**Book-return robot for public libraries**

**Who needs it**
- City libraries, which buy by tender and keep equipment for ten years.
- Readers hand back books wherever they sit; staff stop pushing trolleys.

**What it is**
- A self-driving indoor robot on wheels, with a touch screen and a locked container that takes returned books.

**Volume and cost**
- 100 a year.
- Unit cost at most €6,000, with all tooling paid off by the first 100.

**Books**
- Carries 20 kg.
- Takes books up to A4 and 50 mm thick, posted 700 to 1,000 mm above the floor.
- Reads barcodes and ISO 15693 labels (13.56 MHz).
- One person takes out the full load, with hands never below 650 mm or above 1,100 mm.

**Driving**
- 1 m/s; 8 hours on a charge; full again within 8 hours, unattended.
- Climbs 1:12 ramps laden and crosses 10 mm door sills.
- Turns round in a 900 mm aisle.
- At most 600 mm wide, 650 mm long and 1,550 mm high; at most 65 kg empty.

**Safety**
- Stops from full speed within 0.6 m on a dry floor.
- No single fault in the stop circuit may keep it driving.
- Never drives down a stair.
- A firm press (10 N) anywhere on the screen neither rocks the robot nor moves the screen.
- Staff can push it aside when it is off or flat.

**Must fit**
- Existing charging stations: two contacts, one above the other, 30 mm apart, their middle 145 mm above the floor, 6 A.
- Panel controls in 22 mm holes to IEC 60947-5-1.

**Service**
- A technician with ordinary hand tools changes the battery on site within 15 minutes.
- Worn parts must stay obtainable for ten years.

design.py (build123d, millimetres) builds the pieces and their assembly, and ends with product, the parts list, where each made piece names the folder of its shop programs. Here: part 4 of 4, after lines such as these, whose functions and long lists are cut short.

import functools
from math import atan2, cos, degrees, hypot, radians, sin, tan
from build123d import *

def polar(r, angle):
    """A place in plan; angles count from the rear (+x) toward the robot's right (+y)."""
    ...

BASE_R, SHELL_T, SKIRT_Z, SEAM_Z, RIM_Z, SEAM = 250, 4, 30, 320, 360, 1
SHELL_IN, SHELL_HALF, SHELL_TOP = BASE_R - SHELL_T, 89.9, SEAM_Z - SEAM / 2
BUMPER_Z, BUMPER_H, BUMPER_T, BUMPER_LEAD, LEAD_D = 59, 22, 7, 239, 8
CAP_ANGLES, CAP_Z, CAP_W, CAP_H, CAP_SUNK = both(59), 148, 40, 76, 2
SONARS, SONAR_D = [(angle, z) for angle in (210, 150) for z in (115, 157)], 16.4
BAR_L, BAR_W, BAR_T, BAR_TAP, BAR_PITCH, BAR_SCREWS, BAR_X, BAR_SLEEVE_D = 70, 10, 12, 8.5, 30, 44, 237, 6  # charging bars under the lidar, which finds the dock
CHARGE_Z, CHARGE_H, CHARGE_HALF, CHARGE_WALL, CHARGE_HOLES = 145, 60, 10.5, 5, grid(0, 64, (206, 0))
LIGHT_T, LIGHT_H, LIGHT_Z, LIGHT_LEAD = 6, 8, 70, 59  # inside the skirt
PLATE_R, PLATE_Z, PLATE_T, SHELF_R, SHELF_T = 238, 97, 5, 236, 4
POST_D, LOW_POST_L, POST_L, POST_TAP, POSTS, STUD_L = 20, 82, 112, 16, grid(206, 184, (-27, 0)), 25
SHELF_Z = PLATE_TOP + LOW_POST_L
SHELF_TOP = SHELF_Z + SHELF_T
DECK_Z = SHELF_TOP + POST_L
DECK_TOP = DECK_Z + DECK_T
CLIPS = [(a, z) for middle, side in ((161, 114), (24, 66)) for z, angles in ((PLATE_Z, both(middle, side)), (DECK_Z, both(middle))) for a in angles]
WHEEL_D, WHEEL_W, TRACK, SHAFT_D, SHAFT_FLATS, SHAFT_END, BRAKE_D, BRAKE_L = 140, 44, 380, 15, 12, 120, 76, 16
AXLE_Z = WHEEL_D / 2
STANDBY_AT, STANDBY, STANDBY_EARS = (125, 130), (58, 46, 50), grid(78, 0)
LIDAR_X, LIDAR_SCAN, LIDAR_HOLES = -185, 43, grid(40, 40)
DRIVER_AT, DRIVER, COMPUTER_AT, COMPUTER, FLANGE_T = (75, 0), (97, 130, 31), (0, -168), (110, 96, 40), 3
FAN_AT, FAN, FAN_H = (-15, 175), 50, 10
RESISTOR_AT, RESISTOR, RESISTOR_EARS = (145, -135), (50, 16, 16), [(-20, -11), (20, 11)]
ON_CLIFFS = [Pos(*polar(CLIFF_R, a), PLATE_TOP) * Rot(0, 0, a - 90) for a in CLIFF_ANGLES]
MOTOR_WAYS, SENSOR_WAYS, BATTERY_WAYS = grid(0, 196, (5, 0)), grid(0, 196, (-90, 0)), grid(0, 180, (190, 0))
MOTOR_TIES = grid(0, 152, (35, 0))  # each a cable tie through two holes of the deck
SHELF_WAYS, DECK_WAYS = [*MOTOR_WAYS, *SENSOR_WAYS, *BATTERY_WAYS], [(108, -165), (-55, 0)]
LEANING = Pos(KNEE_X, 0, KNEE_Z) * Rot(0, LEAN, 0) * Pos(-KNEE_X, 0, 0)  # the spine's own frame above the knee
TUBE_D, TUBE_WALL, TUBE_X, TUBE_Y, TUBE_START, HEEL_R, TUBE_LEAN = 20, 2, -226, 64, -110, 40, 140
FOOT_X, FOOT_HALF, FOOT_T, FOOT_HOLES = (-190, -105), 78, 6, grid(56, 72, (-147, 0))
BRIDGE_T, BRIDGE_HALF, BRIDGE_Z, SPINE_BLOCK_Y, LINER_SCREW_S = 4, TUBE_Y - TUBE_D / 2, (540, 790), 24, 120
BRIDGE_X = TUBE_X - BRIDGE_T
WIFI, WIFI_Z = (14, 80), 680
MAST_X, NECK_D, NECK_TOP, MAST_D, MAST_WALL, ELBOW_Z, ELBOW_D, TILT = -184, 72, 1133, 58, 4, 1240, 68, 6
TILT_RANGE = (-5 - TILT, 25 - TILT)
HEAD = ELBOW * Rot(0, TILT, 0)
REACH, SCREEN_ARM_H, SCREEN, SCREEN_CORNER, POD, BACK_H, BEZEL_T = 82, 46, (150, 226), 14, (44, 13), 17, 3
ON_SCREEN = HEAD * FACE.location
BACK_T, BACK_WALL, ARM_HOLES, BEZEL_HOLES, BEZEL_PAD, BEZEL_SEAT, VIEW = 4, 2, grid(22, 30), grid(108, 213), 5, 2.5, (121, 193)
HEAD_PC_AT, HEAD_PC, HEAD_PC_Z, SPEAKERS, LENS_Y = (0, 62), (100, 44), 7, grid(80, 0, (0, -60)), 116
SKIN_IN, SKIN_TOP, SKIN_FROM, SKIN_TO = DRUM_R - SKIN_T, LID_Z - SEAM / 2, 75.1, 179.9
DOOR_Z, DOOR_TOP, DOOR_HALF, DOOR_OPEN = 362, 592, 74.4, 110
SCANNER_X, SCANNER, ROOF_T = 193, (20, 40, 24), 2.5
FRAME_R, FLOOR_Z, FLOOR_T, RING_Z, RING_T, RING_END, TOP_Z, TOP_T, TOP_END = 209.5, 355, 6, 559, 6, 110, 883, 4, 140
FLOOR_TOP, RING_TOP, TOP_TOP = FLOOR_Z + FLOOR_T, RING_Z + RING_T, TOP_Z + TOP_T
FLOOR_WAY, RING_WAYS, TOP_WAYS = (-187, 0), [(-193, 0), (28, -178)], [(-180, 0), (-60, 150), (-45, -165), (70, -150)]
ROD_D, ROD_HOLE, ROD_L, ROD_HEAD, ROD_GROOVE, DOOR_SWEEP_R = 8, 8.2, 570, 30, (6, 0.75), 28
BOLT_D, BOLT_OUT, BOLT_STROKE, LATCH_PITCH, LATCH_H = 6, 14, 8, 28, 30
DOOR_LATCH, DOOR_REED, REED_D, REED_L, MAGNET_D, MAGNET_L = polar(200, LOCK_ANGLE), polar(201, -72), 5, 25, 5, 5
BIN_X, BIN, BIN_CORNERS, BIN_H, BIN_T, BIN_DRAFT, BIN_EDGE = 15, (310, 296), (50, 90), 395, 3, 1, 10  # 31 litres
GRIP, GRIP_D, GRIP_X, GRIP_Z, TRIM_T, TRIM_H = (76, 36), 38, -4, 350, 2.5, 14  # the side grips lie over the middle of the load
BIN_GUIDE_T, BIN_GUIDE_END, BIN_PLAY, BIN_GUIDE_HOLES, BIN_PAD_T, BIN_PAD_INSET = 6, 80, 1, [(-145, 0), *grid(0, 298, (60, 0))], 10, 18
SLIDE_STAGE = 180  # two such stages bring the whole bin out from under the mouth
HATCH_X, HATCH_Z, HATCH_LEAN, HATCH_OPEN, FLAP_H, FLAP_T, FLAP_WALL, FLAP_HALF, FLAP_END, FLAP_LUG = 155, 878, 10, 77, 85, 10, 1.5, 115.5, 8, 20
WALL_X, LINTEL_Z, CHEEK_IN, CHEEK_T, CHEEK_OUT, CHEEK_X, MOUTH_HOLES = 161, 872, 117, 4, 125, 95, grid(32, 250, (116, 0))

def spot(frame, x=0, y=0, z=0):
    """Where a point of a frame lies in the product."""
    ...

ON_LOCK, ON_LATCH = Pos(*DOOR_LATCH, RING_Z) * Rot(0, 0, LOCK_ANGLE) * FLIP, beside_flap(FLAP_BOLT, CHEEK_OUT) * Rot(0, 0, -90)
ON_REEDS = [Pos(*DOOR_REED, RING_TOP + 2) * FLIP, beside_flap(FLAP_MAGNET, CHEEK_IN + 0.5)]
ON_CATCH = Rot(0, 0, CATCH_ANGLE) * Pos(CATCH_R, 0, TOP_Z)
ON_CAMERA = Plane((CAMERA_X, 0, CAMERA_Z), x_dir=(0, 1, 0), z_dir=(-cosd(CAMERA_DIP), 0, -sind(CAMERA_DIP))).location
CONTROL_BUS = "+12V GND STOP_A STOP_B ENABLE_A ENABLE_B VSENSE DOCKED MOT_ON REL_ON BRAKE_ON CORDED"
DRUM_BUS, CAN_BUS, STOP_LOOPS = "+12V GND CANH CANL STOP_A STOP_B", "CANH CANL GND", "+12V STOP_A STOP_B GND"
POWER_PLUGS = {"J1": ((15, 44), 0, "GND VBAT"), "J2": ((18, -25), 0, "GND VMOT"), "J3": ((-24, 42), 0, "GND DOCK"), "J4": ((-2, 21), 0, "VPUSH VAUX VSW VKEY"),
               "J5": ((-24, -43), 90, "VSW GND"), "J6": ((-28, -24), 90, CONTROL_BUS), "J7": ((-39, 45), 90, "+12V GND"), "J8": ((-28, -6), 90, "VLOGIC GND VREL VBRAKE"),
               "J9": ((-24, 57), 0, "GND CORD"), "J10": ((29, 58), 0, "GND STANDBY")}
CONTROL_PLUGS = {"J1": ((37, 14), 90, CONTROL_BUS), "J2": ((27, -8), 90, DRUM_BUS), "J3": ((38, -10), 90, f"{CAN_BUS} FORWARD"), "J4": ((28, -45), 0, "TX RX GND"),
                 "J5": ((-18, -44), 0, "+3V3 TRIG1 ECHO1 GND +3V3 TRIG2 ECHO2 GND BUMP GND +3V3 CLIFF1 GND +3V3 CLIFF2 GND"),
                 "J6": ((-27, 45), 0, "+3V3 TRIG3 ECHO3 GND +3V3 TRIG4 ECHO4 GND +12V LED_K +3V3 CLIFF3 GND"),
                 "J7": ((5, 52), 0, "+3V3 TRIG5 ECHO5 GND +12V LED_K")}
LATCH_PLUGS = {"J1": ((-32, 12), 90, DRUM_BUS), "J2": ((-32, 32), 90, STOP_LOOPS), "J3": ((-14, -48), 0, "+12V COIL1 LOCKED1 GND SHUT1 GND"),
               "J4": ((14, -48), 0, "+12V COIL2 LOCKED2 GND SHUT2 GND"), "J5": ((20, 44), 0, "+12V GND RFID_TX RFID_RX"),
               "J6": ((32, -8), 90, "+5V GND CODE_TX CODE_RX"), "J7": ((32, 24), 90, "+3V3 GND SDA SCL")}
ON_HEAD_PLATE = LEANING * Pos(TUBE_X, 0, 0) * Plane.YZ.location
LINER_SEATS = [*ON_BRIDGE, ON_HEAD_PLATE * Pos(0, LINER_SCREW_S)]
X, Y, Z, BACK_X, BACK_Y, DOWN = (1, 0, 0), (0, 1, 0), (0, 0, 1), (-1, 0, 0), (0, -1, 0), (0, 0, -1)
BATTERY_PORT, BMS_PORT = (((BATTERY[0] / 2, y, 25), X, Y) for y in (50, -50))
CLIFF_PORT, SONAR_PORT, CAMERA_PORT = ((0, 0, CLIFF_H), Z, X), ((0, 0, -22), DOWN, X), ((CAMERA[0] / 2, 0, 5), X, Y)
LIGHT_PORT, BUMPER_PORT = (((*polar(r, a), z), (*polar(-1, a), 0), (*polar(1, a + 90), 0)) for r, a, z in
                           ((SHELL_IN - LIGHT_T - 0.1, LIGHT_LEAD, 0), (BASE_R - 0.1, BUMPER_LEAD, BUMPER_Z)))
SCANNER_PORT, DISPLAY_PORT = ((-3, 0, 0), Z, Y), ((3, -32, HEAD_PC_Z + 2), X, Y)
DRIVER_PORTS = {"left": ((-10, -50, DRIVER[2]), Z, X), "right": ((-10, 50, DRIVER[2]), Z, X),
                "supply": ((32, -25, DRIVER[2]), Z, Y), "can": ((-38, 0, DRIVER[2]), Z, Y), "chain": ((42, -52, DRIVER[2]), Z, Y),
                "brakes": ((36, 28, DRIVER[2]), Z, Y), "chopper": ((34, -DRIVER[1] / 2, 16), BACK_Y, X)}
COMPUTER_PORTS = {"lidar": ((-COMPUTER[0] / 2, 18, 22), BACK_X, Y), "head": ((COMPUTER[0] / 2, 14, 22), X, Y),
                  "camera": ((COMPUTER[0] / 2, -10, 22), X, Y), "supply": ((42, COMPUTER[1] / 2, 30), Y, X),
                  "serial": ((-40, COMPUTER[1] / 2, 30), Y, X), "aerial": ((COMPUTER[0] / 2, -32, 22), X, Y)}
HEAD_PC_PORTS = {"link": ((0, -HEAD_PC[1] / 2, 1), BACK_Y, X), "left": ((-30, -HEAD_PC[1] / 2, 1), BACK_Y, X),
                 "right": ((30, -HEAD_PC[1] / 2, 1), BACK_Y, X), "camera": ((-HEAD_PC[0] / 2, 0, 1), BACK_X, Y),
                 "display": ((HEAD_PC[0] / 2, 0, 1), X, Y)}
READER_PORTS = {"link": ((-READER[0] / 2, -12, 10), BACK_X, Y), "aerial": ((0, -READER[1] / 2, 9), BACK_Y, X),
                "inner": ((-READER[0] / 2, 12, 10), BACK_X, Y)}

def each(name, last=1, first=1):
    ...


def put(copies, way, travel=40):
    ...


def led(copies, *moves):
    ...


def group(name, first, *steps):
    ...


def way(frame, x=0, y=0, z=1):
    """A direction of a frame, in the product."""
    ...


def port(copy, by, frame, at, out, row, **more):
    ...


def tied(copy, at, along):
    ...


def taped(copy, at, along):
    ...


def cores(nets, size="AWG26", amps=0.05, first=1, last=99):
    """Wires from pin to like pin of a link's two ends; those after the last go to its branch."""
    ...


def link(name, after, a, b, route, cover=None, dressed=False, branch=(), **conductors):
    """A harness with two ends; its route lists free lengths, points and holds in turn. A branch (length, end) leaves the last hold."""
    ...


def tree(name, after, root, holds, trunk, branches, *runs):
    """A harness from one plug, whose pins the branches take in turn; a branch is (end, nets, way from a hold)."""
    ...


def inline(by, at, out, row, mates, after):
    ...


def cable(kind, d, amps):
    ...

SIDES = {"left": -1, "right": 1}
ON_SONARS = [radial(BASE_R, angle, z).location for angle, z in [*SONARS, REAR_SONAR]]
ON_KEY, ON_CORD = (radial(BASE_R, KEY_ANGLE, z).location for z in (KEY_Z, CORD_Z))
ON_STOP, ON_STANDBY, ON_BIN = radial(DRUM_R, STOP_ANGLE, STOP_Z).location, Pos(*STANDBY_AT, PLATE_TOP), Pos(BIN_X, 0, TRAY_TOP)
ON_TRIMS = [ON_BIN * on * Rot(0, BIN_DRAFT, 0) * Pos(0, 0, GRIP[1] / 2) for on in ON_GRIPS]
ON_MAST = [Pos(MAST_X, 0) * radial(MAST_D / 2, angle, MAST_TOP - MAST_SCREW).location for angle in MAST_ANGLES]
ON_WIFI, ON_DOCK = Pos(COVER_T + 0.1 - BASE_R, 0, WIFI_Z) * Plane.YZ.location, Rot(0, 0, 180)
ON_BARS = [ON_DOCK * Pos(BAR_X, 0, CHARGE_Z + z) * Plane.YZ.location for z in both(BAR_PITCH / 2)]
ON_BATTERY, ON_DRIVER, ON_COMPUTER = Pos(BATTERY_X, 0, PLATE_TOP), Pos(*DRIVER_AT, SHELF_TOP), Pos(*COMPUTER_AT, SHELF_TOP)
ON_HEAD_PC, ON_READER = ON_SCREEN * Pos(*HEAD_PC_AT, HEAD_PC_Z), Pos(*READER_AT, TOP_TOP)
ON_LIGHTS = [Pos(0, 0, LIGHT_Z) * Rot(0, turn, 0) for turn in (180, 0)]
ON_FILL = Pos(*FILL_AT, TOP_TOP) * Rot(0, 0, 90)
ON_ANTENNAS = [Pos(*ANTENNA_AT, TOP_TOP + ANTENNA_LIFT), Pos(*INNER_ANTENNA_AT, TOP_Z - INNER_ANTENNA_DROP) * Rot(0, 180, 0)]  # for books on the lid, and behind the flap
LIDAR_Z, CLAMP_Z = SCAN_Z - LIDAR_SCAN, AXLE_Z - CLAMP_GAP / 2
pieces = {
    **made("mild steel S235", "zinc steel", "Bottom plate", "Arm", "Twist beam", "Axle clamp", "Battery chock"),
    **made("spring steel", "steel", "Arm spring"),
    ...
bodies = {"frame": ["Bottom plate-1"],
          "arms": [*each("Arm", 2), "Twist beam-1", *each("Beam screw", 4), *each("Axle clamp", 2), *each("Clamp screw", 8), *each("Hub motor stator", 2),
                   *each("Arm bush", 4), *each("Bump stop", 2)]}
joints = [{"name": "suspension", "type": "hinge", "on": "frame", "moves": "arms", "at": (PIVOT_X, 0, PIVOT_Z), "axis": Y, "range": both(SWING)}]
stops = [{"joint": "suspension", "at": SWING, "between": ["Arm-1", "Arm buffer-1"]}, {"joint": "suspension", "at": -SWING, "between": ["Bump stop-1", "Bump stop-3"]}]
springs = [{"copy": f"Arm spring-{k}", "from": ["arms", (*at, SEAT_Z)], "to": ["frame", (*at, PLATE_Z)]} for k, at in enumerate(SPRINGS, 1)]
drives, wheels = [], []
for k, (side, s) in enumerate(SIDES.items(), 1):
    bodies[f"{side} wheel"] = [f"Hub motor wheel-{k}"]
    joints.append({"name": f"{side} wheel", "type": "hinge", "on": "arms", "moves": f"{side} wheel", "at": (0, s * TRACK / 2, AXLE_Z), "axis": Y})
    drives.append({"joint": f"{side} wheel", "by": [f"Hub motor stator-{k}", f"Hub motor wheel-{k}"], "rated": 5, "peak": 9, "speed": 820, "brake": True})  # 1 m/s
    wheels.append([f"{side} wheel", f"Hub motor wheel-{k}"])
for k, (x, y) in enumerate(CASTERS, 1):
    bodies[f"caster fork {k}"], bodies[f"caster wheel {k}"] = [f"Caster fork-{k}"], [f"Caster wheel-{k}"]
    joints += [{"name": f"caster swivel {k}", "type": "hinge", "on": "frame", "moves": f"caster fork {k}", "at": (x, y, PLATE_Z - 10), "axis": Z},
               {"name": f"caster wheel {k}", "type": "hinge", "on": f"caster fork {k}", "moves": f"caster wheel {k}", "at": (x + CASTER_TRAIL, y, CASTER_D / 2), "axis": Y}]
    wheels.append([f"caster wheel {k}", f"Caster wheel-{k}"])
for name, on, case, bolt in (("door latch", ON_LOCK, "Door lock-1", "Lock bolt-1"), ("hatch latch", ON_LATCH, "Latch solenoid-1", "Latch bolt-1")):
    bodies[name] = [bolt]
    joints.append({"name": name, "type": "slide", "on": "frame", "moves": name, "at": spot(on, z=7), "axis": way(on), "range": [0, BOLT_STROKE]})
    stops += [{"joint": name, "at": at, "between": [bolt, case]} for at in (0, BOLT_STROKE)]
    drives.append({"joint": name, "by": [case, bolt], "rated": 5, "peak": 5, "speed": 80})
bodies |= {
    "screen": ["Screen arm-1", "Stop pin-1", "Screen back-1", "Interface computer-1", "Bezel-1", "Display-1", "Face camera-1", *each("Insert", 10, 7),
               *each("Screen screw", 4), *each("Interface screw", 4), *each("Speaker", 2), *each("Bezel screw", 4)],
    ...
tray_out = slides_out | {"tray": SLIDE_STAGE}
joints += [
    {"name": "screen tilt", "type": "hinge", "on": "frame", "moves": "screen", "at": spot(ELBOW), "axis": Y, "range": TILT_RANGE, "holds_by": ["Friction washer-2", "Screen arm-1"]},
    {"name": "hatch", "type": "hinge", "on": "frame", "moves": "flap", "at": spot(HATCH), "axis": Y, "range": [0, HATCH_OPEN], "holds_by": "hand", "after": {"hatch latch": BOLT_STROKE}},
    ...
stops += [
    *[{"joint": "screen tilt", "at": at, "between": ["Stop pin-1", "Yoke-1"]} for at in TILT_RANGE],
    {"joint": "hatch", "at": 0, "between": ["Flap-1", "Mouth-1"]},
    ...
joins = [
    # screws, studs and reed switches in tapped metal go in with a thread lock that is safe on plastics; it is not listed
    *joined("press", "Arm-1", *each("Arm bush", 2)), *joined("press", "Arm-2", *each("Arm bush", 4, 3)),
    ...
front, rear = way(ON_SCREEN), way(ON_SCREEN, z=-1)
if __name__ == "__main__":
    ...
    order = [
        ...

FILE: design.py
        group("lidar", "Lidar bracket-1", put("Lidar-1", Z), put(each("Lidar screw", 4), DOWN)), put("@lidar", Z), put(each("Bracket screw", 4), Z),
        put(["Servo driver-1", "Computer-1", "Fan-1", "Brake resistor-1"], Z), put(each("Unit screw", 8) + each("Fan screw", 4) + each("Resistor screw", 2), Z),
        put(each("Board spacer", 8), Z), put(["Power board-1", "Control board-1"], Z), put(each("Board screw", 8), Z),
        group("spine frame", "Spine foot-1", put(each("Spine tube", 2), Z), put(["Lower bridge-1", "Camera bridge-1"], BACK_X), put("Head plate-1", way(ON_HEAD_PLATE, z=-1))),
        group("deck", "Deck-1", put(each("Grommet", 8, 7), Z), put(each("Drum foot", 4), Z), put(each("Deck screw", 4), DOWN),
              put("@spine frame", Z), put(each("Spine bolt", 4), Z), put(each("Spine nut", 4), DOWN)),
        put("@deck", Z), put(each("Post screw", 8, 5), Z),
        group("camera", "Camera mount-1", put("Depth camera-1", way(ON_CAMERA)), put(each("Camera screw", 2), way(ON_CAMERA, z=-1))),
        put("@camera", BACK_X), put(each("Spine block", 4), BACK_X), put(each("Mount screw", 2) + each("Cover screw", 4), X),
        put(each("Shell block", 4) + each("Collar block", 8), Z), put(each("Shell screw", 4), Z),
        led("Seat ring-1", (0, 0, 30), (300, 0, 0)), put(each("Collar screw", 8), Z, 60),
        group("spine cover", "Spine cover-1", put("Wi-Fi aerial-1", X)), put("@spine cover", BACK_X, 270), put("Rear collar-1", X, 270),
        group("neck", "Neck-1", put(each("Insert", 4), way(ON_HEAD_PLATE))), put("@neck", Z, 160), put(each("Neck screw", 4), way(ON_HEAD_PLATE)),
        put("Mast-1", Z),
        group("yoke", "Yoke-1", *[put(f"Insert-{k}", way(at)) for k, at in enumerate(ON_MAST, 5)]), put("@yoke", Z),
        *[put([f"Mast screw-{k}", f"Yoke screw-{k}"], way(at), 14) for k, at in enumerate(ON_MAST, 1)],
        group("screen arm", "Screen arm-1", put(each("Insert", 10, 7), front)), put("@screen arm", Z, 80), put(each("Friction washer", 2), Z, 70),
        put("Seat washer-1", BACK_Y), put("Disc spring-1", BACK_Y), put("Disc spring-2", BACK_Y), put("Hinge screw-1", BACK_Y, 75),
        put("Hinge washer-1", Y), put("Hinge nut-1", Y), put("Stop pin-1", BACK_Y, 70),
        put("Elbow cap-1", BACK_Y), put(each("Elbow screw", 2), BACK_Y), put("Elbow cap-2", Y), put(each("Elbow screw", 4, 3), Y),
        put("Screen back-1", front), put(each("Screen screw", 4), front), put(["Interface computer-1", *each("Speaker", 2)], front), put(each("Interface screw", 4), front),
        group("bezel", "Bezel-1", put(["Display-1", "Face camera-1"], rear)), put("@bezel", front), put(each("Bezel screw", 4), rear, 14),
        group("liner", "Spine liner-1", *[put(f"Liner spacer-{k}", way(at, z=-1)) for k, at in enumerate(LINER_SEATS, 1)]),
        led("@liner", (25, 0, 0), (0, 0, 10), (400, 0, 0)), *[put(f"Liner screw-{k}", way(at)) for k, at in enumerate(LINER_SEATS, 1)],
        group("flap", "Flap-1", put("Magnet-2", BACK_Y)),
        group("mouth", "Mouth-1", put("Code reader-1", X), put(each("Reader screw", 2), Z), put("@flap", BACK_X, 90), put("Hatch pin-1", Y, 270), put(each("Hatch clip", 2), Z),
              put(["Latch solenoid-1", "Latch bolt-1"], BACK_Y), put([*each("Latch screw", 2), "Flap reed switch-1"], BACK_Y)),
        group("right skin", "Right skin-1", put("Emergency stop button-1", way(ON_STOP), 50), put("Panel nut-2", way(ON_STOP, z=-1))),
        group("drum", "Drum floor-1", put(["Grommet-11", "Thrust spacer-1"], Z), *[put([f"Slide {member}-{k}" for member in ("rail", "middle", "runner")], Z) for k in (1, 2)], put(each("Slide screw", 4), Z),
              put(each("Lower rib", 4) + each("Door pin", 2) + each("Skin block", 8)[::2], Z),
              put(each("Rib screw", 4) + each("Door screw", 2) + each("Skin screw", 4), DOWN), put(each("Stud", 8, 5), Z),
              group("ring", "Drum ring-1", put(each("Door pin", 4, 3) + each("Drum grommet", 2), Z), put(each("Door screw", 4, 3), DOWN), put(["Door lock-1", "Lock bolt-1"], DOWN),
                    put([*each("Lock screw", 2), "Reed switch-1"], DOWN), put("Reed nut-1", DOWN)),
              put("@ring", Z), put(each("Upper rib", 4), Z),
              group("top", "Drum top-1", put([*each("Skin block", 8)[1::2], *each("Flap buffer", 2), *each("Hanger spacer", 4), "Magnet catch-1"], DOWN),
                    put(each("Skin screw", 8, 5) + each("Catch screw", 2), Z), put("RFID antenna-2", DOWN), put(each("Antenna screw", 8, 5), DOWN),
                    put("@mouth", X, 150), put(each("Mouth screw", 4), Z)),
              put("@top", Z, 200), put(each("Rib screw", 8, 5), Z), put("Left skin-1", (-0.3, -1, 0), 220), put("@right skin", (-0.3, 1, 0), 220),
              put([*each("Drum grommet", 6, 3), "Fill sensor-1", "RFID reader-1"], Z), put(each("Unit screw", 10, 9) + each("Sensor screw", 2), Z),
              put(each("Board spacer", 12, 9), Z), put("Latch board-1", Z), put(each("Board screw", 12, 9), Z),
              put(each("Antenna spacer", 4), Z), put("RFID antenna-1", Z), put(each("Antenna screw", 4), Z)),
        # the drum is wired, bolted down and plugged in through its open rear; tray, bin and door follow
        led("@drum", (0, 0, 12), (480, 0, 0)), put(each("Floor screw", 4), Z),
        group("tray", "Tray-1", put("Bin guide-1", Z), put(each("Guide screw", 3), Z)), led("@tray", (0, 0, 12), (450, 0, 0)), put(each("Tray screw", 4), Z),
        group("bin", "Bin-1", put("Bin pad-1", Z, BIN_H + 20), *[led(f"Grip trim-{k}", way(at, z=-TRIM_H), way(at, 30, 0, 0)) for k, at in enumerate(ON_TRIMS, 1)]),
        led("@bin", (0, 0, BIN_GUIDE_T + 3), (2 * SLIDE_STAGE, 0, 0), (0, 0, 60), (120, 0, 0))
        | {"aside": dict.fromkeys(each("Slide middle", 2), (SLIDE_STAGE, 0, 0)) | dict.fromkeys(bodies["tray"], (2 * SLIDE_STAGE, 0, 0))},
        group("door", "Door rib-1", put(each("Door stile", 2), Z), put(each("Stile screw", 2), DOWN), put(each("Stud", 10, 9), Z), put("Door rib-2", Z), put("Magnet-1", DOWN),
              put(each("Door stile", 4, 3), Z), put("Door rib-3", Z), put(each("Stile screw", 4, 3), Z),
              put("Door splice-1", X, 170), put("Door-1", X, 170), put("Rear panel-1", X, 170), put("Striker-1", way(ON_CATCH, -1, 0, 0))),
        put("@door", X, 250) | {"aside": {"Lock bolt-1": (0, 0, -BOLT_STROKE)}},
        group("door rod", "Door rod-1", put("Rod clip-1", BACK_X)), put("@door rod", Z, ROD_L + 20),
        put(each("Lid spacer", 4), Z), led("Lid-1", (0, 0, 8), (25, 0, 35), (450, 0, 0)), put(each("Lid screw", 4), Z), put("Lid plate-1", (1, 0, 1)),
        # the base shells go on last: each comes off again, with its blocks and clips, after two screws that a hexagon key reaches beside the drum
        *[put(f"Shell clip-{k}", (*polar(1, angle), 0)) for k, (angle, z) in enumerate(CLIPS, 1)],
        group("front shell", "Front shell-1", put("Light strip-1", X, 250),
              *[put(f"Ultrasonic sensor-{k}", way(at, z=-1)) for k, at in enumerate(ON_SONARS[:4], 1)], put("Bumper-1", BACK_X, 270)),
        group("rear shell", "Rear shell-1", put("Light strip-2", BACK_X, 250), put("Ultrasonic sensor-5", way(ON_SONARS[4], z=-1)),
              *[put(f"Side cap-{k}", (*polar(-1, a), 0)) for k, a in enumerate(CAP_ANGLES, 1)],
              put(["Key switch-1", "Charging socket-1"], way(ON_KEY), 50), put(["Panel nut-1", "Panel nut-3"], way(ON_KEY, z=-1))),
        put("@front shell", BACK_X, 270), put("@rear shell", X, 270),
    ]

    # Rails. VBAT: battery, 25.6 V, charged from the dock's bars (6 A) or the socket (4 A), each through an ideal diode, and an 8 A fuse; its BMS reports on CAN.
    #   VMOT: 15 A fuse and relay K1 to the servo driver, which drives both hub motors and reads their encoders; its chopper holds the rail under 31 V.
    #   VSW: 5 A fuse and the key at RUN to the computer, which feeds lidar and screen by PoE and the depth camera by USB; VLOGIC: 1 A fuse to the driver's logic.
    #   VREL: 2 A fuse and relay K2 to the driver's stop input and precharge. VBRAKE: on through relay K3 to both spring brakes, 0.4 A each, by the driver's terminals.
    #   VPUSH: battery or standby pack, 2 A fuse, the key at PUSH and relay K4 to the brakes. VSW is then dead, so nothing can drive.
    #   +12V: 2 A converter for fan, light strips, latches, RFID reader and relay coils. +5V and +3V3 are made on each controller board.
    # Either of two stop channels takes the torque off and sets the brakes. A: the button's first contact feeds +12V to K1 and K3. B: its second grounds K2 and K4.
    #   Each has its own MOSFET and its own window comparator on the bumper. Both loops and the rail behind every relay are read back, and proved before each trip.
    #   After a bump, a timer lets it back off for 3 s, while the driver's limit input bars forward travel.
    # Control board: ultrasonic and cliff sensors, bumper, dock contact, light strips. Latch board: both bolts and reed switches, fill sensor, RFID reader, code reader.
    # It drives and docks forward, and turns on the spot; it backs off only from the dock, after a bump or for a run-up at a sill, over floor just crossed. The depth camera finds a stair in time to stop; the cliff sensors guard it at a creep.
    power, control, latches = ({ref: {"board": copy, "ref": ref} for ref in plugs} for copy, plugs in
                               (("Power board-1", POWER_PLUGS), ("Control board-1", CONTROL_PLUGS), ("Latch board-1", LATCH_PLUGS)))
    ETHERNET = "slim Cat6 patch cable"
    on_shelf, on_deck, on_top = "Board screw-1", "Post screw-5", "Board screw-9"
    on_tube = [tied("Spine tube-1", (TUBE_X - 7.5, 9.5 - TUBE_Y, z), Z) for z in range(450, 900, 144)]
    on_skin = [taped("Left skin-1", (*polar(SKIN_IN - 2.7, -177), z), Z) for z in (520, 665, 810)]
    reeds = [port(copy, "lead", at, (0, 0, REED_L), Z, Y) for copy, at in zip(("Reed switch-1", "Flap reed switch-1"), ON_REEDS)]
    harnesses = [
        link("Battery", on_shelf, power["J1"], port("Battery-1", "XT60", ON_BATTERY, *BATTERY_PORT),
             [245, (189, 66, 258), (*BATTERY_WAYS[1], 215), (*BATTERY_WAYS[1], 175), (216, 74, 132)], wires=cores("GND VBAT", "AWG12 silicone", 15)),
        link("Battery data", on_shelf, port("Servo driver-1", "JST PH 3", ON_DRIVER, *DRIVER_PORTS["chain"]), port("Battery-1", "JST PH 3", ON_BATTERY, *BMS_PORT),
             [95, (128, -62, 238), taped("Shelf-1", (155, -84, SHELF_TOP + 1.6), X), 145, (182, -88, 196), (*BATTERY_WAYS[0], 175), (204, -66, 132)],
             "twisted", wires=cores(CAN_BUS)),
        link("Standby", on_shelf, power["J10"], port("Standby pack-1", "lead", ON_STANDBY, (STANDBY[0] / 2, -12, 40), X, Y),
             [150, (202, 74, 222), (199, 90, 200), (197, 93, 172), (180, 112, 146)], wires=cores(POWER_PLUGS["J10"][2], "AWG22", 0.8)),
        link("Drive supply", on_shelf, power["J2"], port("Servo driver-1", "XT30", ON_DRIVER, *DRIVER_PORTS["supply"]),
             [130, (150, -25, 258)], wires=cores("GND VMOT", "AWG16 silicone", 12)),
        link("Brakes", on_shelf, power["J8"], port("Servo driver-1", "Micro-Fit 2x2", ON_DRIVER, *DRIVER_PORTS["brakes"]),
             [95, (130, 12, 250)], wires=cores(POWER_PLUGS["J8"][2], "AWG22", 0.8)),
        link("Chopper", on_shelf, port("Servo driver-1", "JST VH 2", ON_DRIVER, *DRIVER_PORTS["chopper"]),
             port("Brake resistor-1", "lead", Pos(*RESISTOR_AT, SHELF_TOP), (-RESISTOR[0] / 2, 0, RESISTOR[2] / 2), BACK_X, Y),
             [80, (103, -118, 200)], wires=cores("VMOT CHOP", "AWG18 silicone", 1)),
        link("Computer supply", on_shelf, power["J5"], port("Computer-1", "Micro-Fit 2x2", ON_COMPUTER, *COMPUTER_PORTS["supply"]),
             [65, (136, -41, 228), taped("Servo driver-1", spot(ON_DRIVER, 24, -44, DRIVER[2] + 2), (-2, -1, 0)), 100, (78, -66, 223), (48, -84, 220)], wires=cores("VSW GND", "AWG20", 1.6)),
        link("Fan", on_shelf, power["J7"], port("Fan-1", "lead", Pos(*FAN_AT, SHELF_TOP), (0, -FAN / 2, 5), BACK_Y, X),
             [115, (134, 60, 218), taped("Shelf-1", (85, 116, SHELF_TOP + 1.4), (-2, 1, 0)), 115, (0, 134, 192)], wires=cores("+12V GND", "AWG26", 0.1)),
        link("Control", on_shelf, power["J6"], control["J1"],
             [105, (128, -8, 232), taped("Servo driver-1", spot(ON_DRIVER, 0, 12, DRIVER[2] + 3.2), BACK_X), 115, (4, 15, 230)],
             wires=cores(CONTROL_BUS, "AWG22", 1.5)[:2] + cores(CONTROL_BUS)[2:]),
        link("Drive CAN", on_shelf, control["J3"], port("Servo driver-1", "JST PH 4", ON_DRIVER, *DRIVER_PORTS["can"]),
             [95, (12, -5, 242)], "twisted", wires=cores(CONTROL_PLUGS["J3"][2])),
        link("Serial", on_shelf, control["J4"], port("Computer-1", "JST PH 3", ON_COMPUTER, *COMPUTER_PORTS["serial"]),
             [90, (-33, -68, 226)], "twisted", wires=cores(CONTROL_PLUGS["J4"][2])),
        link("Lidar", on_shelf, port("Lidar-1", "lead", Pos(LIDAR_X, 0, LIDAR_Z), (25, 0, 10), X, Y), port("Computer-1", "RJ45", ON_COMPUTER, *COMPUTER_PORTS["lidar"]),
             [110, (-124, -16, 206), taped("Shelf-1", (-113, -72, SHELF_TOP + 2.2), BACK_Y), 110, (-110, -133, 204)], cables=cable(ETHERNET, 3.6, 0.1)),
        {"name": "Dock", "after": on_shelf,
         "ends": {"a": power["J3"] | {"keyed": "female, and the drives' plug male"},
                  **{f"bar{k}": port(f"Bar screw-{2 * k - 1}", "ring M4", at, (-BAR_SCREWS / 2, 0, -CHARGE_WALL), BACK_X, DOWN) for k, at in enumerate(ON_BARS, 1)}},
         "holds": {f"h{k}": taped("Shelf-1", (x, y, SHELF_Z - 2.2), along) for k, (x, y, along) in enumerate(((120, 124, BACK_X), (-24, 126, BACK_X), (-165, 112, (-3, -2, 0))))},
         "runs": [["a", 205, (166, 70, 244), (183, 94, 205), (180, 98, 172), "h0", 150, "h1", 150, "h2"], ["h2", 130, "bar1"], ["h2", 115, "bar2"]],
         "wires": [["GND", "a.1", "bar1.1", "AWG18 black", 6], ["DOCK", "a.2", "bar2.1", "AWG18 red", 6]]},
        link("Depth camera", "Mount screw-1", port("Computer-1", "USB-A", ON_COMPUTER, *COMPUTER_PORTS["camera"]), port("Depth camera-1", "USB-C", ON_CAMERA, *CAMERA_PORT, exit=DOWN, after="Camera screw-1"),
             [295, (112, -174, 240), (111, -169, 300), (90, -140, 338), taped("Deck-1", (0, -70, DECK_TOP + 2.3), (-3, 2, 0)),
              150, taped("Spine foot-1", (-128, -6, DECK_TOP + FOOT_T + 2.3), BACK_X), 325, (-222, -2, 328), (-236, 6, 400),
              taped("Lower bridge-1", (BRIDGE_X - 2.3, 8, BRIDGE_Z[0]), Z), 330, (-234, 38, 740)], cables=cable("USB cable", 4, 0.4)),
        link("Wi-Fi", "Mount screw-1", port("Computer-1", "SMA", ON_COMPUTER, *COMPUTER_PORTS["aerial"]), port("Wi-Fi aerial-1", "lead", ON_WIFI, (0, -WIFI[1] / 2, 1.5), BACK_Y, X),
             [275, (100, -194, 235), (104, -172, 300), (82, -146, 324), taped("Deck-1", (0, -81, DECK_TOP + 1.6), (-3, 2, 0)),
              150, taped("Spine foot-1", (-126, -14, DECK_TOP + FOOT_T + 1.6), BACK_X), 322, (-222, -14, 328), (-236, -10, 400),
              taped("Lower bridge-1", (BRIDGE_X - 1.6, -8, BRIDGE_Z[0]), Z), 120, (-238, -24, 590)], cables=cable("RG316 coax", 2.5, 0.05)),
        link("Screen", "Interface screw-1", port("Computer-1", "RJ45", ON_COMPUTER, *COMPUTER_PORTS["head"]), port("Interface computer-1", "JST GH 8", ON_HEAD_PC, *HEAD_PC_PORTS["link"]),
             [265, (106, -156, 240), (103, -163, 300), (80, -144, 332), taped("Deck-1", (0, -92, DECK_TOP + 2.2), (-3, 2, 0)),
              150, taped("Spine foot-1", (-124, -22, DECK_TOP + FOOT_T + 2.2), BACK_X), 245, (-220, -30, 330), on_tube[0], 150, on_tube[1], 150, on_tube[2], 150, on_tube[3],
              500, spot(LEANING, BRIDGE_X - 6, 0, 10), (MAST_X - 3, 0, 1015), (MAST_X + 8, 0, 1120), (MAST_X + 3, 0, 1195),
              spot(HEAD, -14, 0, -18), spot(HEAD, -45, 0, -8), spot(ON_SCREEN, 0, -3, -12), spot(ON_SCREEN, 0, 10, 3)], cables=cable(ETHERNET, 3.6, 0.25)),
        # both leads of the bezel let it stand 80 mm off, where a finger reaches their sockets
        link("Display", "Interface screw-1", port("Interface computer-1", "FFC 24", ON_HEAD_PC, *HEAD_PC_PORTS["display"]), port("Display-1", "FFC 24", ON_SCREEN, *DISPLAY_PORT),
             [164, spot(ON_HEAD_PC, 62, 0, 1), spot(ON_SCREEN, 62, *DISPLAY_PORT[0][1:])], dressed=True, cables=[{"kind": "FFC 24-way 0.5 pitch", "from": "a", "to": "b", "amps": 0.3}]),
        link("Face camera", "Interface screw-1", port("Interface computer-1", "JST SH 4", ON_HEAD_PC, *HEAD_PC_PORTS["camera"]),
             port("Face camera-1", "lead", ON_SCREEN, (0, LENS_Y - 5, BACK_H - 7), BACK_Y, X),
             [120, spot(ON_SCREEN, -66, 76, 8), spot(ON_SCREEN, -48, 94, 8), spot(ON_SCREEN, -10, 96, 9)], "twisted", wires=cores("+5V USB_M USB_P GND", "AWG30", 0.2)),
        link("Drum feed", on_deck, control["J2"], inline("JST SM 6", (*RING_WAYS[0], 420), DOWN, Y, "Drum.a", "Floor screw-1"),
             [215, (*DECK_WAYS[1], 295), (-85, 6, 330), taped("Spine foot-1", (-140, 10, DECK_TOP + FOOT_T + 2.6), BACK_X), 135, (*FLOOR_WAY, 352)],
             "twisted", wires=cores(DRUM_BUS, "AWG24", 1)),
        link("Drum", on_top, inline("JST SM 6", (*RING_WAYS[0], 420), Z, Y, "Drum feed.b", "Floor screw-1"), latches["J1"],
             [95, on_skin[0], 155, (RING_WAYS[0][0] - 5, -3, RING_Z), on_skin[1], 150, on_skin[2], 170, (*TOP_WAYS[0], TOP_Z), (-160, 8, 922)],
             "twisted", wires=cores(DRUM_BUS, "AWG24", 1)),
        link("Stop button", on_top, latches["J2"], port("Emergency stop button-1", "screw", ON_STOP, (0, 0, -38), DOWN, X, pitch=5),
             [120, (-134, 50, 918), taped("Drum top-1", (-100, 125, TOP_TOP + 1.6), (1, 1, 0)), 155, (-72, 145, 898), (*TOP_WAYS[1], 875), (-45, 140, 835)],
             wires=cores(STOP_LOOPS, "AWG24", 0.1)),
        link("Door latch", on_top, latches["J3"] | {"keyed": "black housing"}, port("Door lock-1", "lead", ON_LOCK, (-8, 0, LATCH_H), Z, Y),
             [105, (-114, -64, 918), taped("Drum top-1", (-75, -120, TOP_TOP + 1.6), (2, -3, 0)), 175, (-54, -154, 898), (*TOP_WAYS[2], 875),
              tied("Upper rib-1", (0, -189.2, 795), DOWN), 150, tied("Upper rib-1", (0, -189.2, 650), DOWN), 160, (*RING_WAYS[1], RING_TOP),
              tied("Lower rib-1", (7, -192, 510), DOWN), 130, (45, -180, 480)], "sleeve",
             branch=(85, reeds[0]), wires=cores(LATCH_PLUGS["J3"][2], amps=0.35, last=4)),
        link("Hatch latch", on_top, latches["J4"] | {"keyed": "white housing"}, port("Latch solenoid-1", "lead", ON_LATCH, (-9, 0, 20), BACK_X, Y),
             [160, (-76, -56, 918), taped("Drum top-1", (25, -125, TOP_TOP + 1.6), (2, -1, 0)), 115, (58, -145, 898), (*TOP_WAYS[3], 875),
              taped("Mouth-1", (101, -CHEEK_IN - CHEEK_T - 1.8, 852), (1, 0, -1)), 45], "sleeve",
             branch=(55, reeds[1]), wires=cores(LATCH_PLUGS["J4"][2], amps=0.35, last=4)),
        link("Fill sensor", on_top, latches["J7"], port("Fill sensor-1", "JST PH 4", ON_FILL, *CLIFF_PORT),
             [105, (-60, 24, 914), taped("Drum top-1", (15, 20, TOP_TOP + 1.6), X), 85, (66, 4, 914)], wires=cores(LATCH_PLUGS["J7"][2])),
        link("RFID reader", on_top, latches["J5"], port("RFID reader-1", "JST PH 4", ON_READER, *READER_PORTS["link"]),
             [135, (-82, 62, 920), (-55, 112, 900)], wires=cores(LATCH_PLUGS["J5"][2], amps=0.25)),
        link("Code reader", on_top, latches["J6"], port("Code reader-1", "JST PH 4", Pos(SCANNER_X, 0, SKIN_TOP - ROOF_T), *SCANNER_PORT),
             [150, (-60, -12, 914), taped("Drum top-1", (60, -30, TOP_TOP + 1.6), X), 160, (125, -30, 898), (174, -18, 918)], "sleeve", wires=cores(LATCH_PLUGS["J6"][2], amps=0.2)),
        link("Aerial", on_top, port("RFID reader-1", "SMA", ON_READER, *READER_PORTS["aerial"]),
             port("RFID antenna-1", "lead", ON_ANTENNAS[0], (0, 7, -6), Y, X), [112], cables=cable("RG316 coax", 2.5, 0.15)),

        link("Inner aerial", on_top, port("RFID reader-1", "SMA", ON_READER, *READER_PORTS["inner"], keyed="labelled sleeve"), port("RFID antenna-2", "lead", ON_ANTENNAS[1], (0, 7, -6), Y, X),
             [135, (-56, 146, 884), (-52, 125, 864), taped("Drum top-1", (-22, 70, TOP_Z - 1.6), BACK_Y), 70], cables=cable("RG316 coax", 2.5, 0.15)),
    ]
    for k, (side, s) in enumerate(SIDES.items(), 1):
        harnesses += [
            link(f"Motor {side}", on_shelf, port("Servo driver-1", "Mini-Fit 2x6", ON_DRIVER, *DRIVER_PORTS[side], keyed="labelled sleeve", fitted_in_place=True),
                 port(f"Hub motor stator-{k}", "lead", Pos(0, s * SHAFT_END, AXLE_Z), (0, 0, 0), (0, -s, 0), X),
                 [90, tied("Deck-1", (*MOTOR_TIES[k - 1], DECK_Z - 3.3), BACK_X), 270, (*MOTOR_WAYS[k - 1], 215), (*MOTOR_WAYS[k - 1], 175), (3, s * 91, 100)], "sleeve",
                 wires=cores("U V W", "AWG18 silicone", 6) + cores("+5V GND ENC_A ENC_B HALL_U HALL_V HALL_W", "AWG28 PTFE", first=4)
                 + cores("BRAKE_P BRAKE_M", "AWG26 PTFE", 0.4, first=11)),
            link(f"Speaker {side}", "Interface screw-1", port("Interface computer-1", "JST GH 2", ON_HEAD_PC, *HEAD_PC_PORTS[side], keyed="labelled sleeve"),
                 port(f"Speaker-{k}", "lead", ON_SCREEN * Pos(*SPEAKERS[k - 1], BACK_T), (0, 10, 3), Y, X),
                 [45, taped("Screen back-1", spot(ON_SCREEN, s * 34, -5, BACK_T + 1), way(ON_SCREEN, 0, -1, 0)), 50], wires=cores("SOUND_P SOUND_M", "AWG28", 0.35))]
        # The front shell carries a loom a side, whose slack lies on the shelf: the shell draws 200 mm off, and its plug is then in the open
        loom, plug_at = f"Front loom {side}", (-95, s * 168, SHELF_TOP + 10)
        branches = {f"sonar{n}": (port(f"Ultrasonic sensor-{n}", "JST PH 4", ON_SONARS[n - 1], *SONAR_PORT, keyed="numbered sleeve"),
                                  f"+3V3 TRIG{n} ECHO{n} GND", ["hold", (150, 165)[n % 2], (*polar(222, s * 132), SONARS[n - 1][1] / 2 + 72)]) for n in (2 * k - 1, 2 * k)}
        low_way = ["hold", 140, (*polar(232, s * (180 - LIGHT_LEAD)), PLATE_Z)]
        branches["edge"] = ((port("Bumper-1", "JST PH 2", Pos(), *BUMPER_PORT), "BUMP GND", low_way) if side == "left" else
                            (port("Light strip-1", "JST ZH 2", ON_LIGHTS[0], *LIGHT_PORT), "+12V LED_K", low_way))
        harnesses.append(tree(loom, "Bumper-1", inline("Micro-Fit 1x10", plug_at, (0, s, 0), X, f"Sensors {side}.shell", "@front shell"),
                              {"hold": taped("Front shell-1", (*polar(SHELL_IN - 3, s * 122), SHELF_TOP), DOWN)},
                              [260, *[(x, s * y, SHELF_TOP + z) for x, y, z in ((-110, 190, 8), (-124, 160, 5), (-140, 122, 5), (-172, 124, 5), (-166, 162, 12), (-138, 196, 24))], "hold"], branches))
        cliffs = {f"cliff{n}": (port(f"Cliff sensor-{n}", "JST PH 3", ON_CLIFFS[n - 1], *CLIFF_PORT, keyed="numbered sleeve"), f"+3V3 CLIFF{n} GND", ["post", (170, 80)[n % 2]]) for n in ((1, 2), (3,))[k - 1]}
        harnesses.append(tree(f"Sensors {side}", on_shelf, control[f"J{4 + k}"],
                              {"fork": {"at": (-86, s * 84, 222), "along": (0, s, -1)}, "shelf": taped("Shelf-1", (-95, s * 135, SHELF_TOP + 3), (0, s, 0)),
                               "post": tied(f"Lower post-{k}", (POSTS[0][0], s * (POSTS[1][1] + POST_D / 2 + 2), 158), DOWN)},
                              [65, (-80, s * 62, 230), "fork"],
                              {"shell": (inline("Micro-Fit 1x10", plug_at, (0, -s, 0), X, f"{loom}.a", "@front shell"), " ".join(b[1] for b in branches.values()), ["fork", 70, "shelf", 28]), **cliffs},
                              ["fork", 100, (*SENSOR_WAYS[k - 1], SHELF_Z), "post"]))
    # The rear shell's loom parts in the same way, for the battery and the fuses
    plug_at, rear_nets, key_nets, cord_nets = (60, 160, SHELF_TOP + 10), CONTROL_PLUGS["J7"][2], POWER_PLUGS["J4"][2], POWER_PLUGS["J9"][2]
    harnesses += [
        tree("Rear loom", "Panel nut-1", inline("Micro-Fit 2x6", plug_at, Y, X, "Rear feed.a", "@rear shell"),
             {"hold": taped("Rear shell-1", (*polar(SHELL_IN - 3.5, 56), 240), Z), "top": taped("Rear shell-1", (*polar(SHELL_IN - 2, 32), 285), (1, -1.6, 0))},
             [250, *[(x, y, SHELF_TOP + z) for x, y, z in ((78, 190, 8), (104, 166, 5), (130, 132, 5), (160, 146, 6), (144, 186, 16))], "hold"],
             {"sonar": (port("Ultrasonic sensor-5", "JST PH 4", ON_SONARS[4], *SONAR_PORT), "+3V3 TRIG5 ECHO5 GND", ["hold", 135, (*polar(240, 48), 284), "top", 145, (*polar(205, 14), 274)]),
              "edge": (port("Light strip-2", "JST ZH 2", ON_LIGHTS[1], *LIGHT_PORT), "+12V LED_K", ["hold", 200, (*polar(240, LIGHT_LEAD), SHELF_Z), (*polar(232, LIGHT_LEAD), PLATE_Z)]),
              "key": (port("Key switch-1", "screw", ON_KEY, (0, 0, -38), DOWN, X, pitch=5), key_nets, ["hold", 120, (*polar(215, 54), 275), (*polar(192, 47), 266)]),
              "cord": (port("Charging socket-1", "screw", ON_CORD, (0, 0, -38), DOWN, X, pitch=7), cord_nets, ["hold", 135, (*polar(218, 58), 262), (*polar(190, 49), 234)])}),
        tree("Rear feed", on_shelf, inline("Micro-Fit 2x6", plug_at, BACK_Y, X, "Rear loom.a", "@rear shell"), {"hold": taped("Shelf-1", (56, 112, SHELF_TOP + 3.5), BACK_Y)}, [43, "hold"],
             {"control": (control["J7"], rear_nets, ["hold", 155, (36, 80, 200), (-30, 68, 224)]), "power": (power["J4"], key_nets, ["hold", 200, (58, 78, 210), (110, 62, 236), (156, 28, 240)]),
              "cord": (power["J9"] | {"keyed": "red housing"}, cord_nets, ["hold", 165, (60, 76, 204), (105, 74, 226), (136, 62, 236)])}),
    ]

    product = {
        "name": "Indoor delivery service robot with a library book-return drum",
        "yearly": 100,
        "pieces": pieces, "bodies": bodies, "joins": joins, "joints": joints, "stops": stops,
        "springs": springs, "drives": drives, "order": order, "harnesses": harnesses,
        "rolls": {"along": BACK_X, "wheels": wheels},
        "tools": [{"on": "Bin-1", "at": spot(ON_BIN, z=BIN_T), "payload_kg": 20}],
        "carries": [{"on": ["Bin-1"], "newtons": 200}],
        "show": [
            {"light": True, "seconds": 0.3},
            {"move": {"roll": 400}, "seconds": 1.5},
            {"move": {"screen tilt": TILT_RANGE[1], "hatch latch": BOLT_STROKE}, "seconds": 0.7},
            {"move": {"hatch": HATCH_OPEN}, "seconds": 0.6},
            {"move": {"hatch": 0, "screen tilt": 0, "door latch": BOLT_STROKE}, "seconds": 0.6},
            {"move": {"door": DOOR_OPEN, "hatch latch": 0}, "seconds": 0.8},
            {"move": tray_out, "seconds": 0.7},
            {"move": {"bin": 130}, "seconds": 0.4},
            {"move": {"bin": 0}, "seconds": 0.4},
            {"move": dict.fromkeys(tray_out, 0), "seconds": 0.6},
            {"move": {"door": 0}, "seconds": 0.7},
            {"move": {"door latch": 0}, "seconds": 0.2},
        ],
        "spec": {"grams": 55000, "size": [2 * BASE_R + 45, 2 * (BASE_R + BUMPER_T), 1376], "volts": 25.6, "watts": 90, "run_hours": 8},
    }
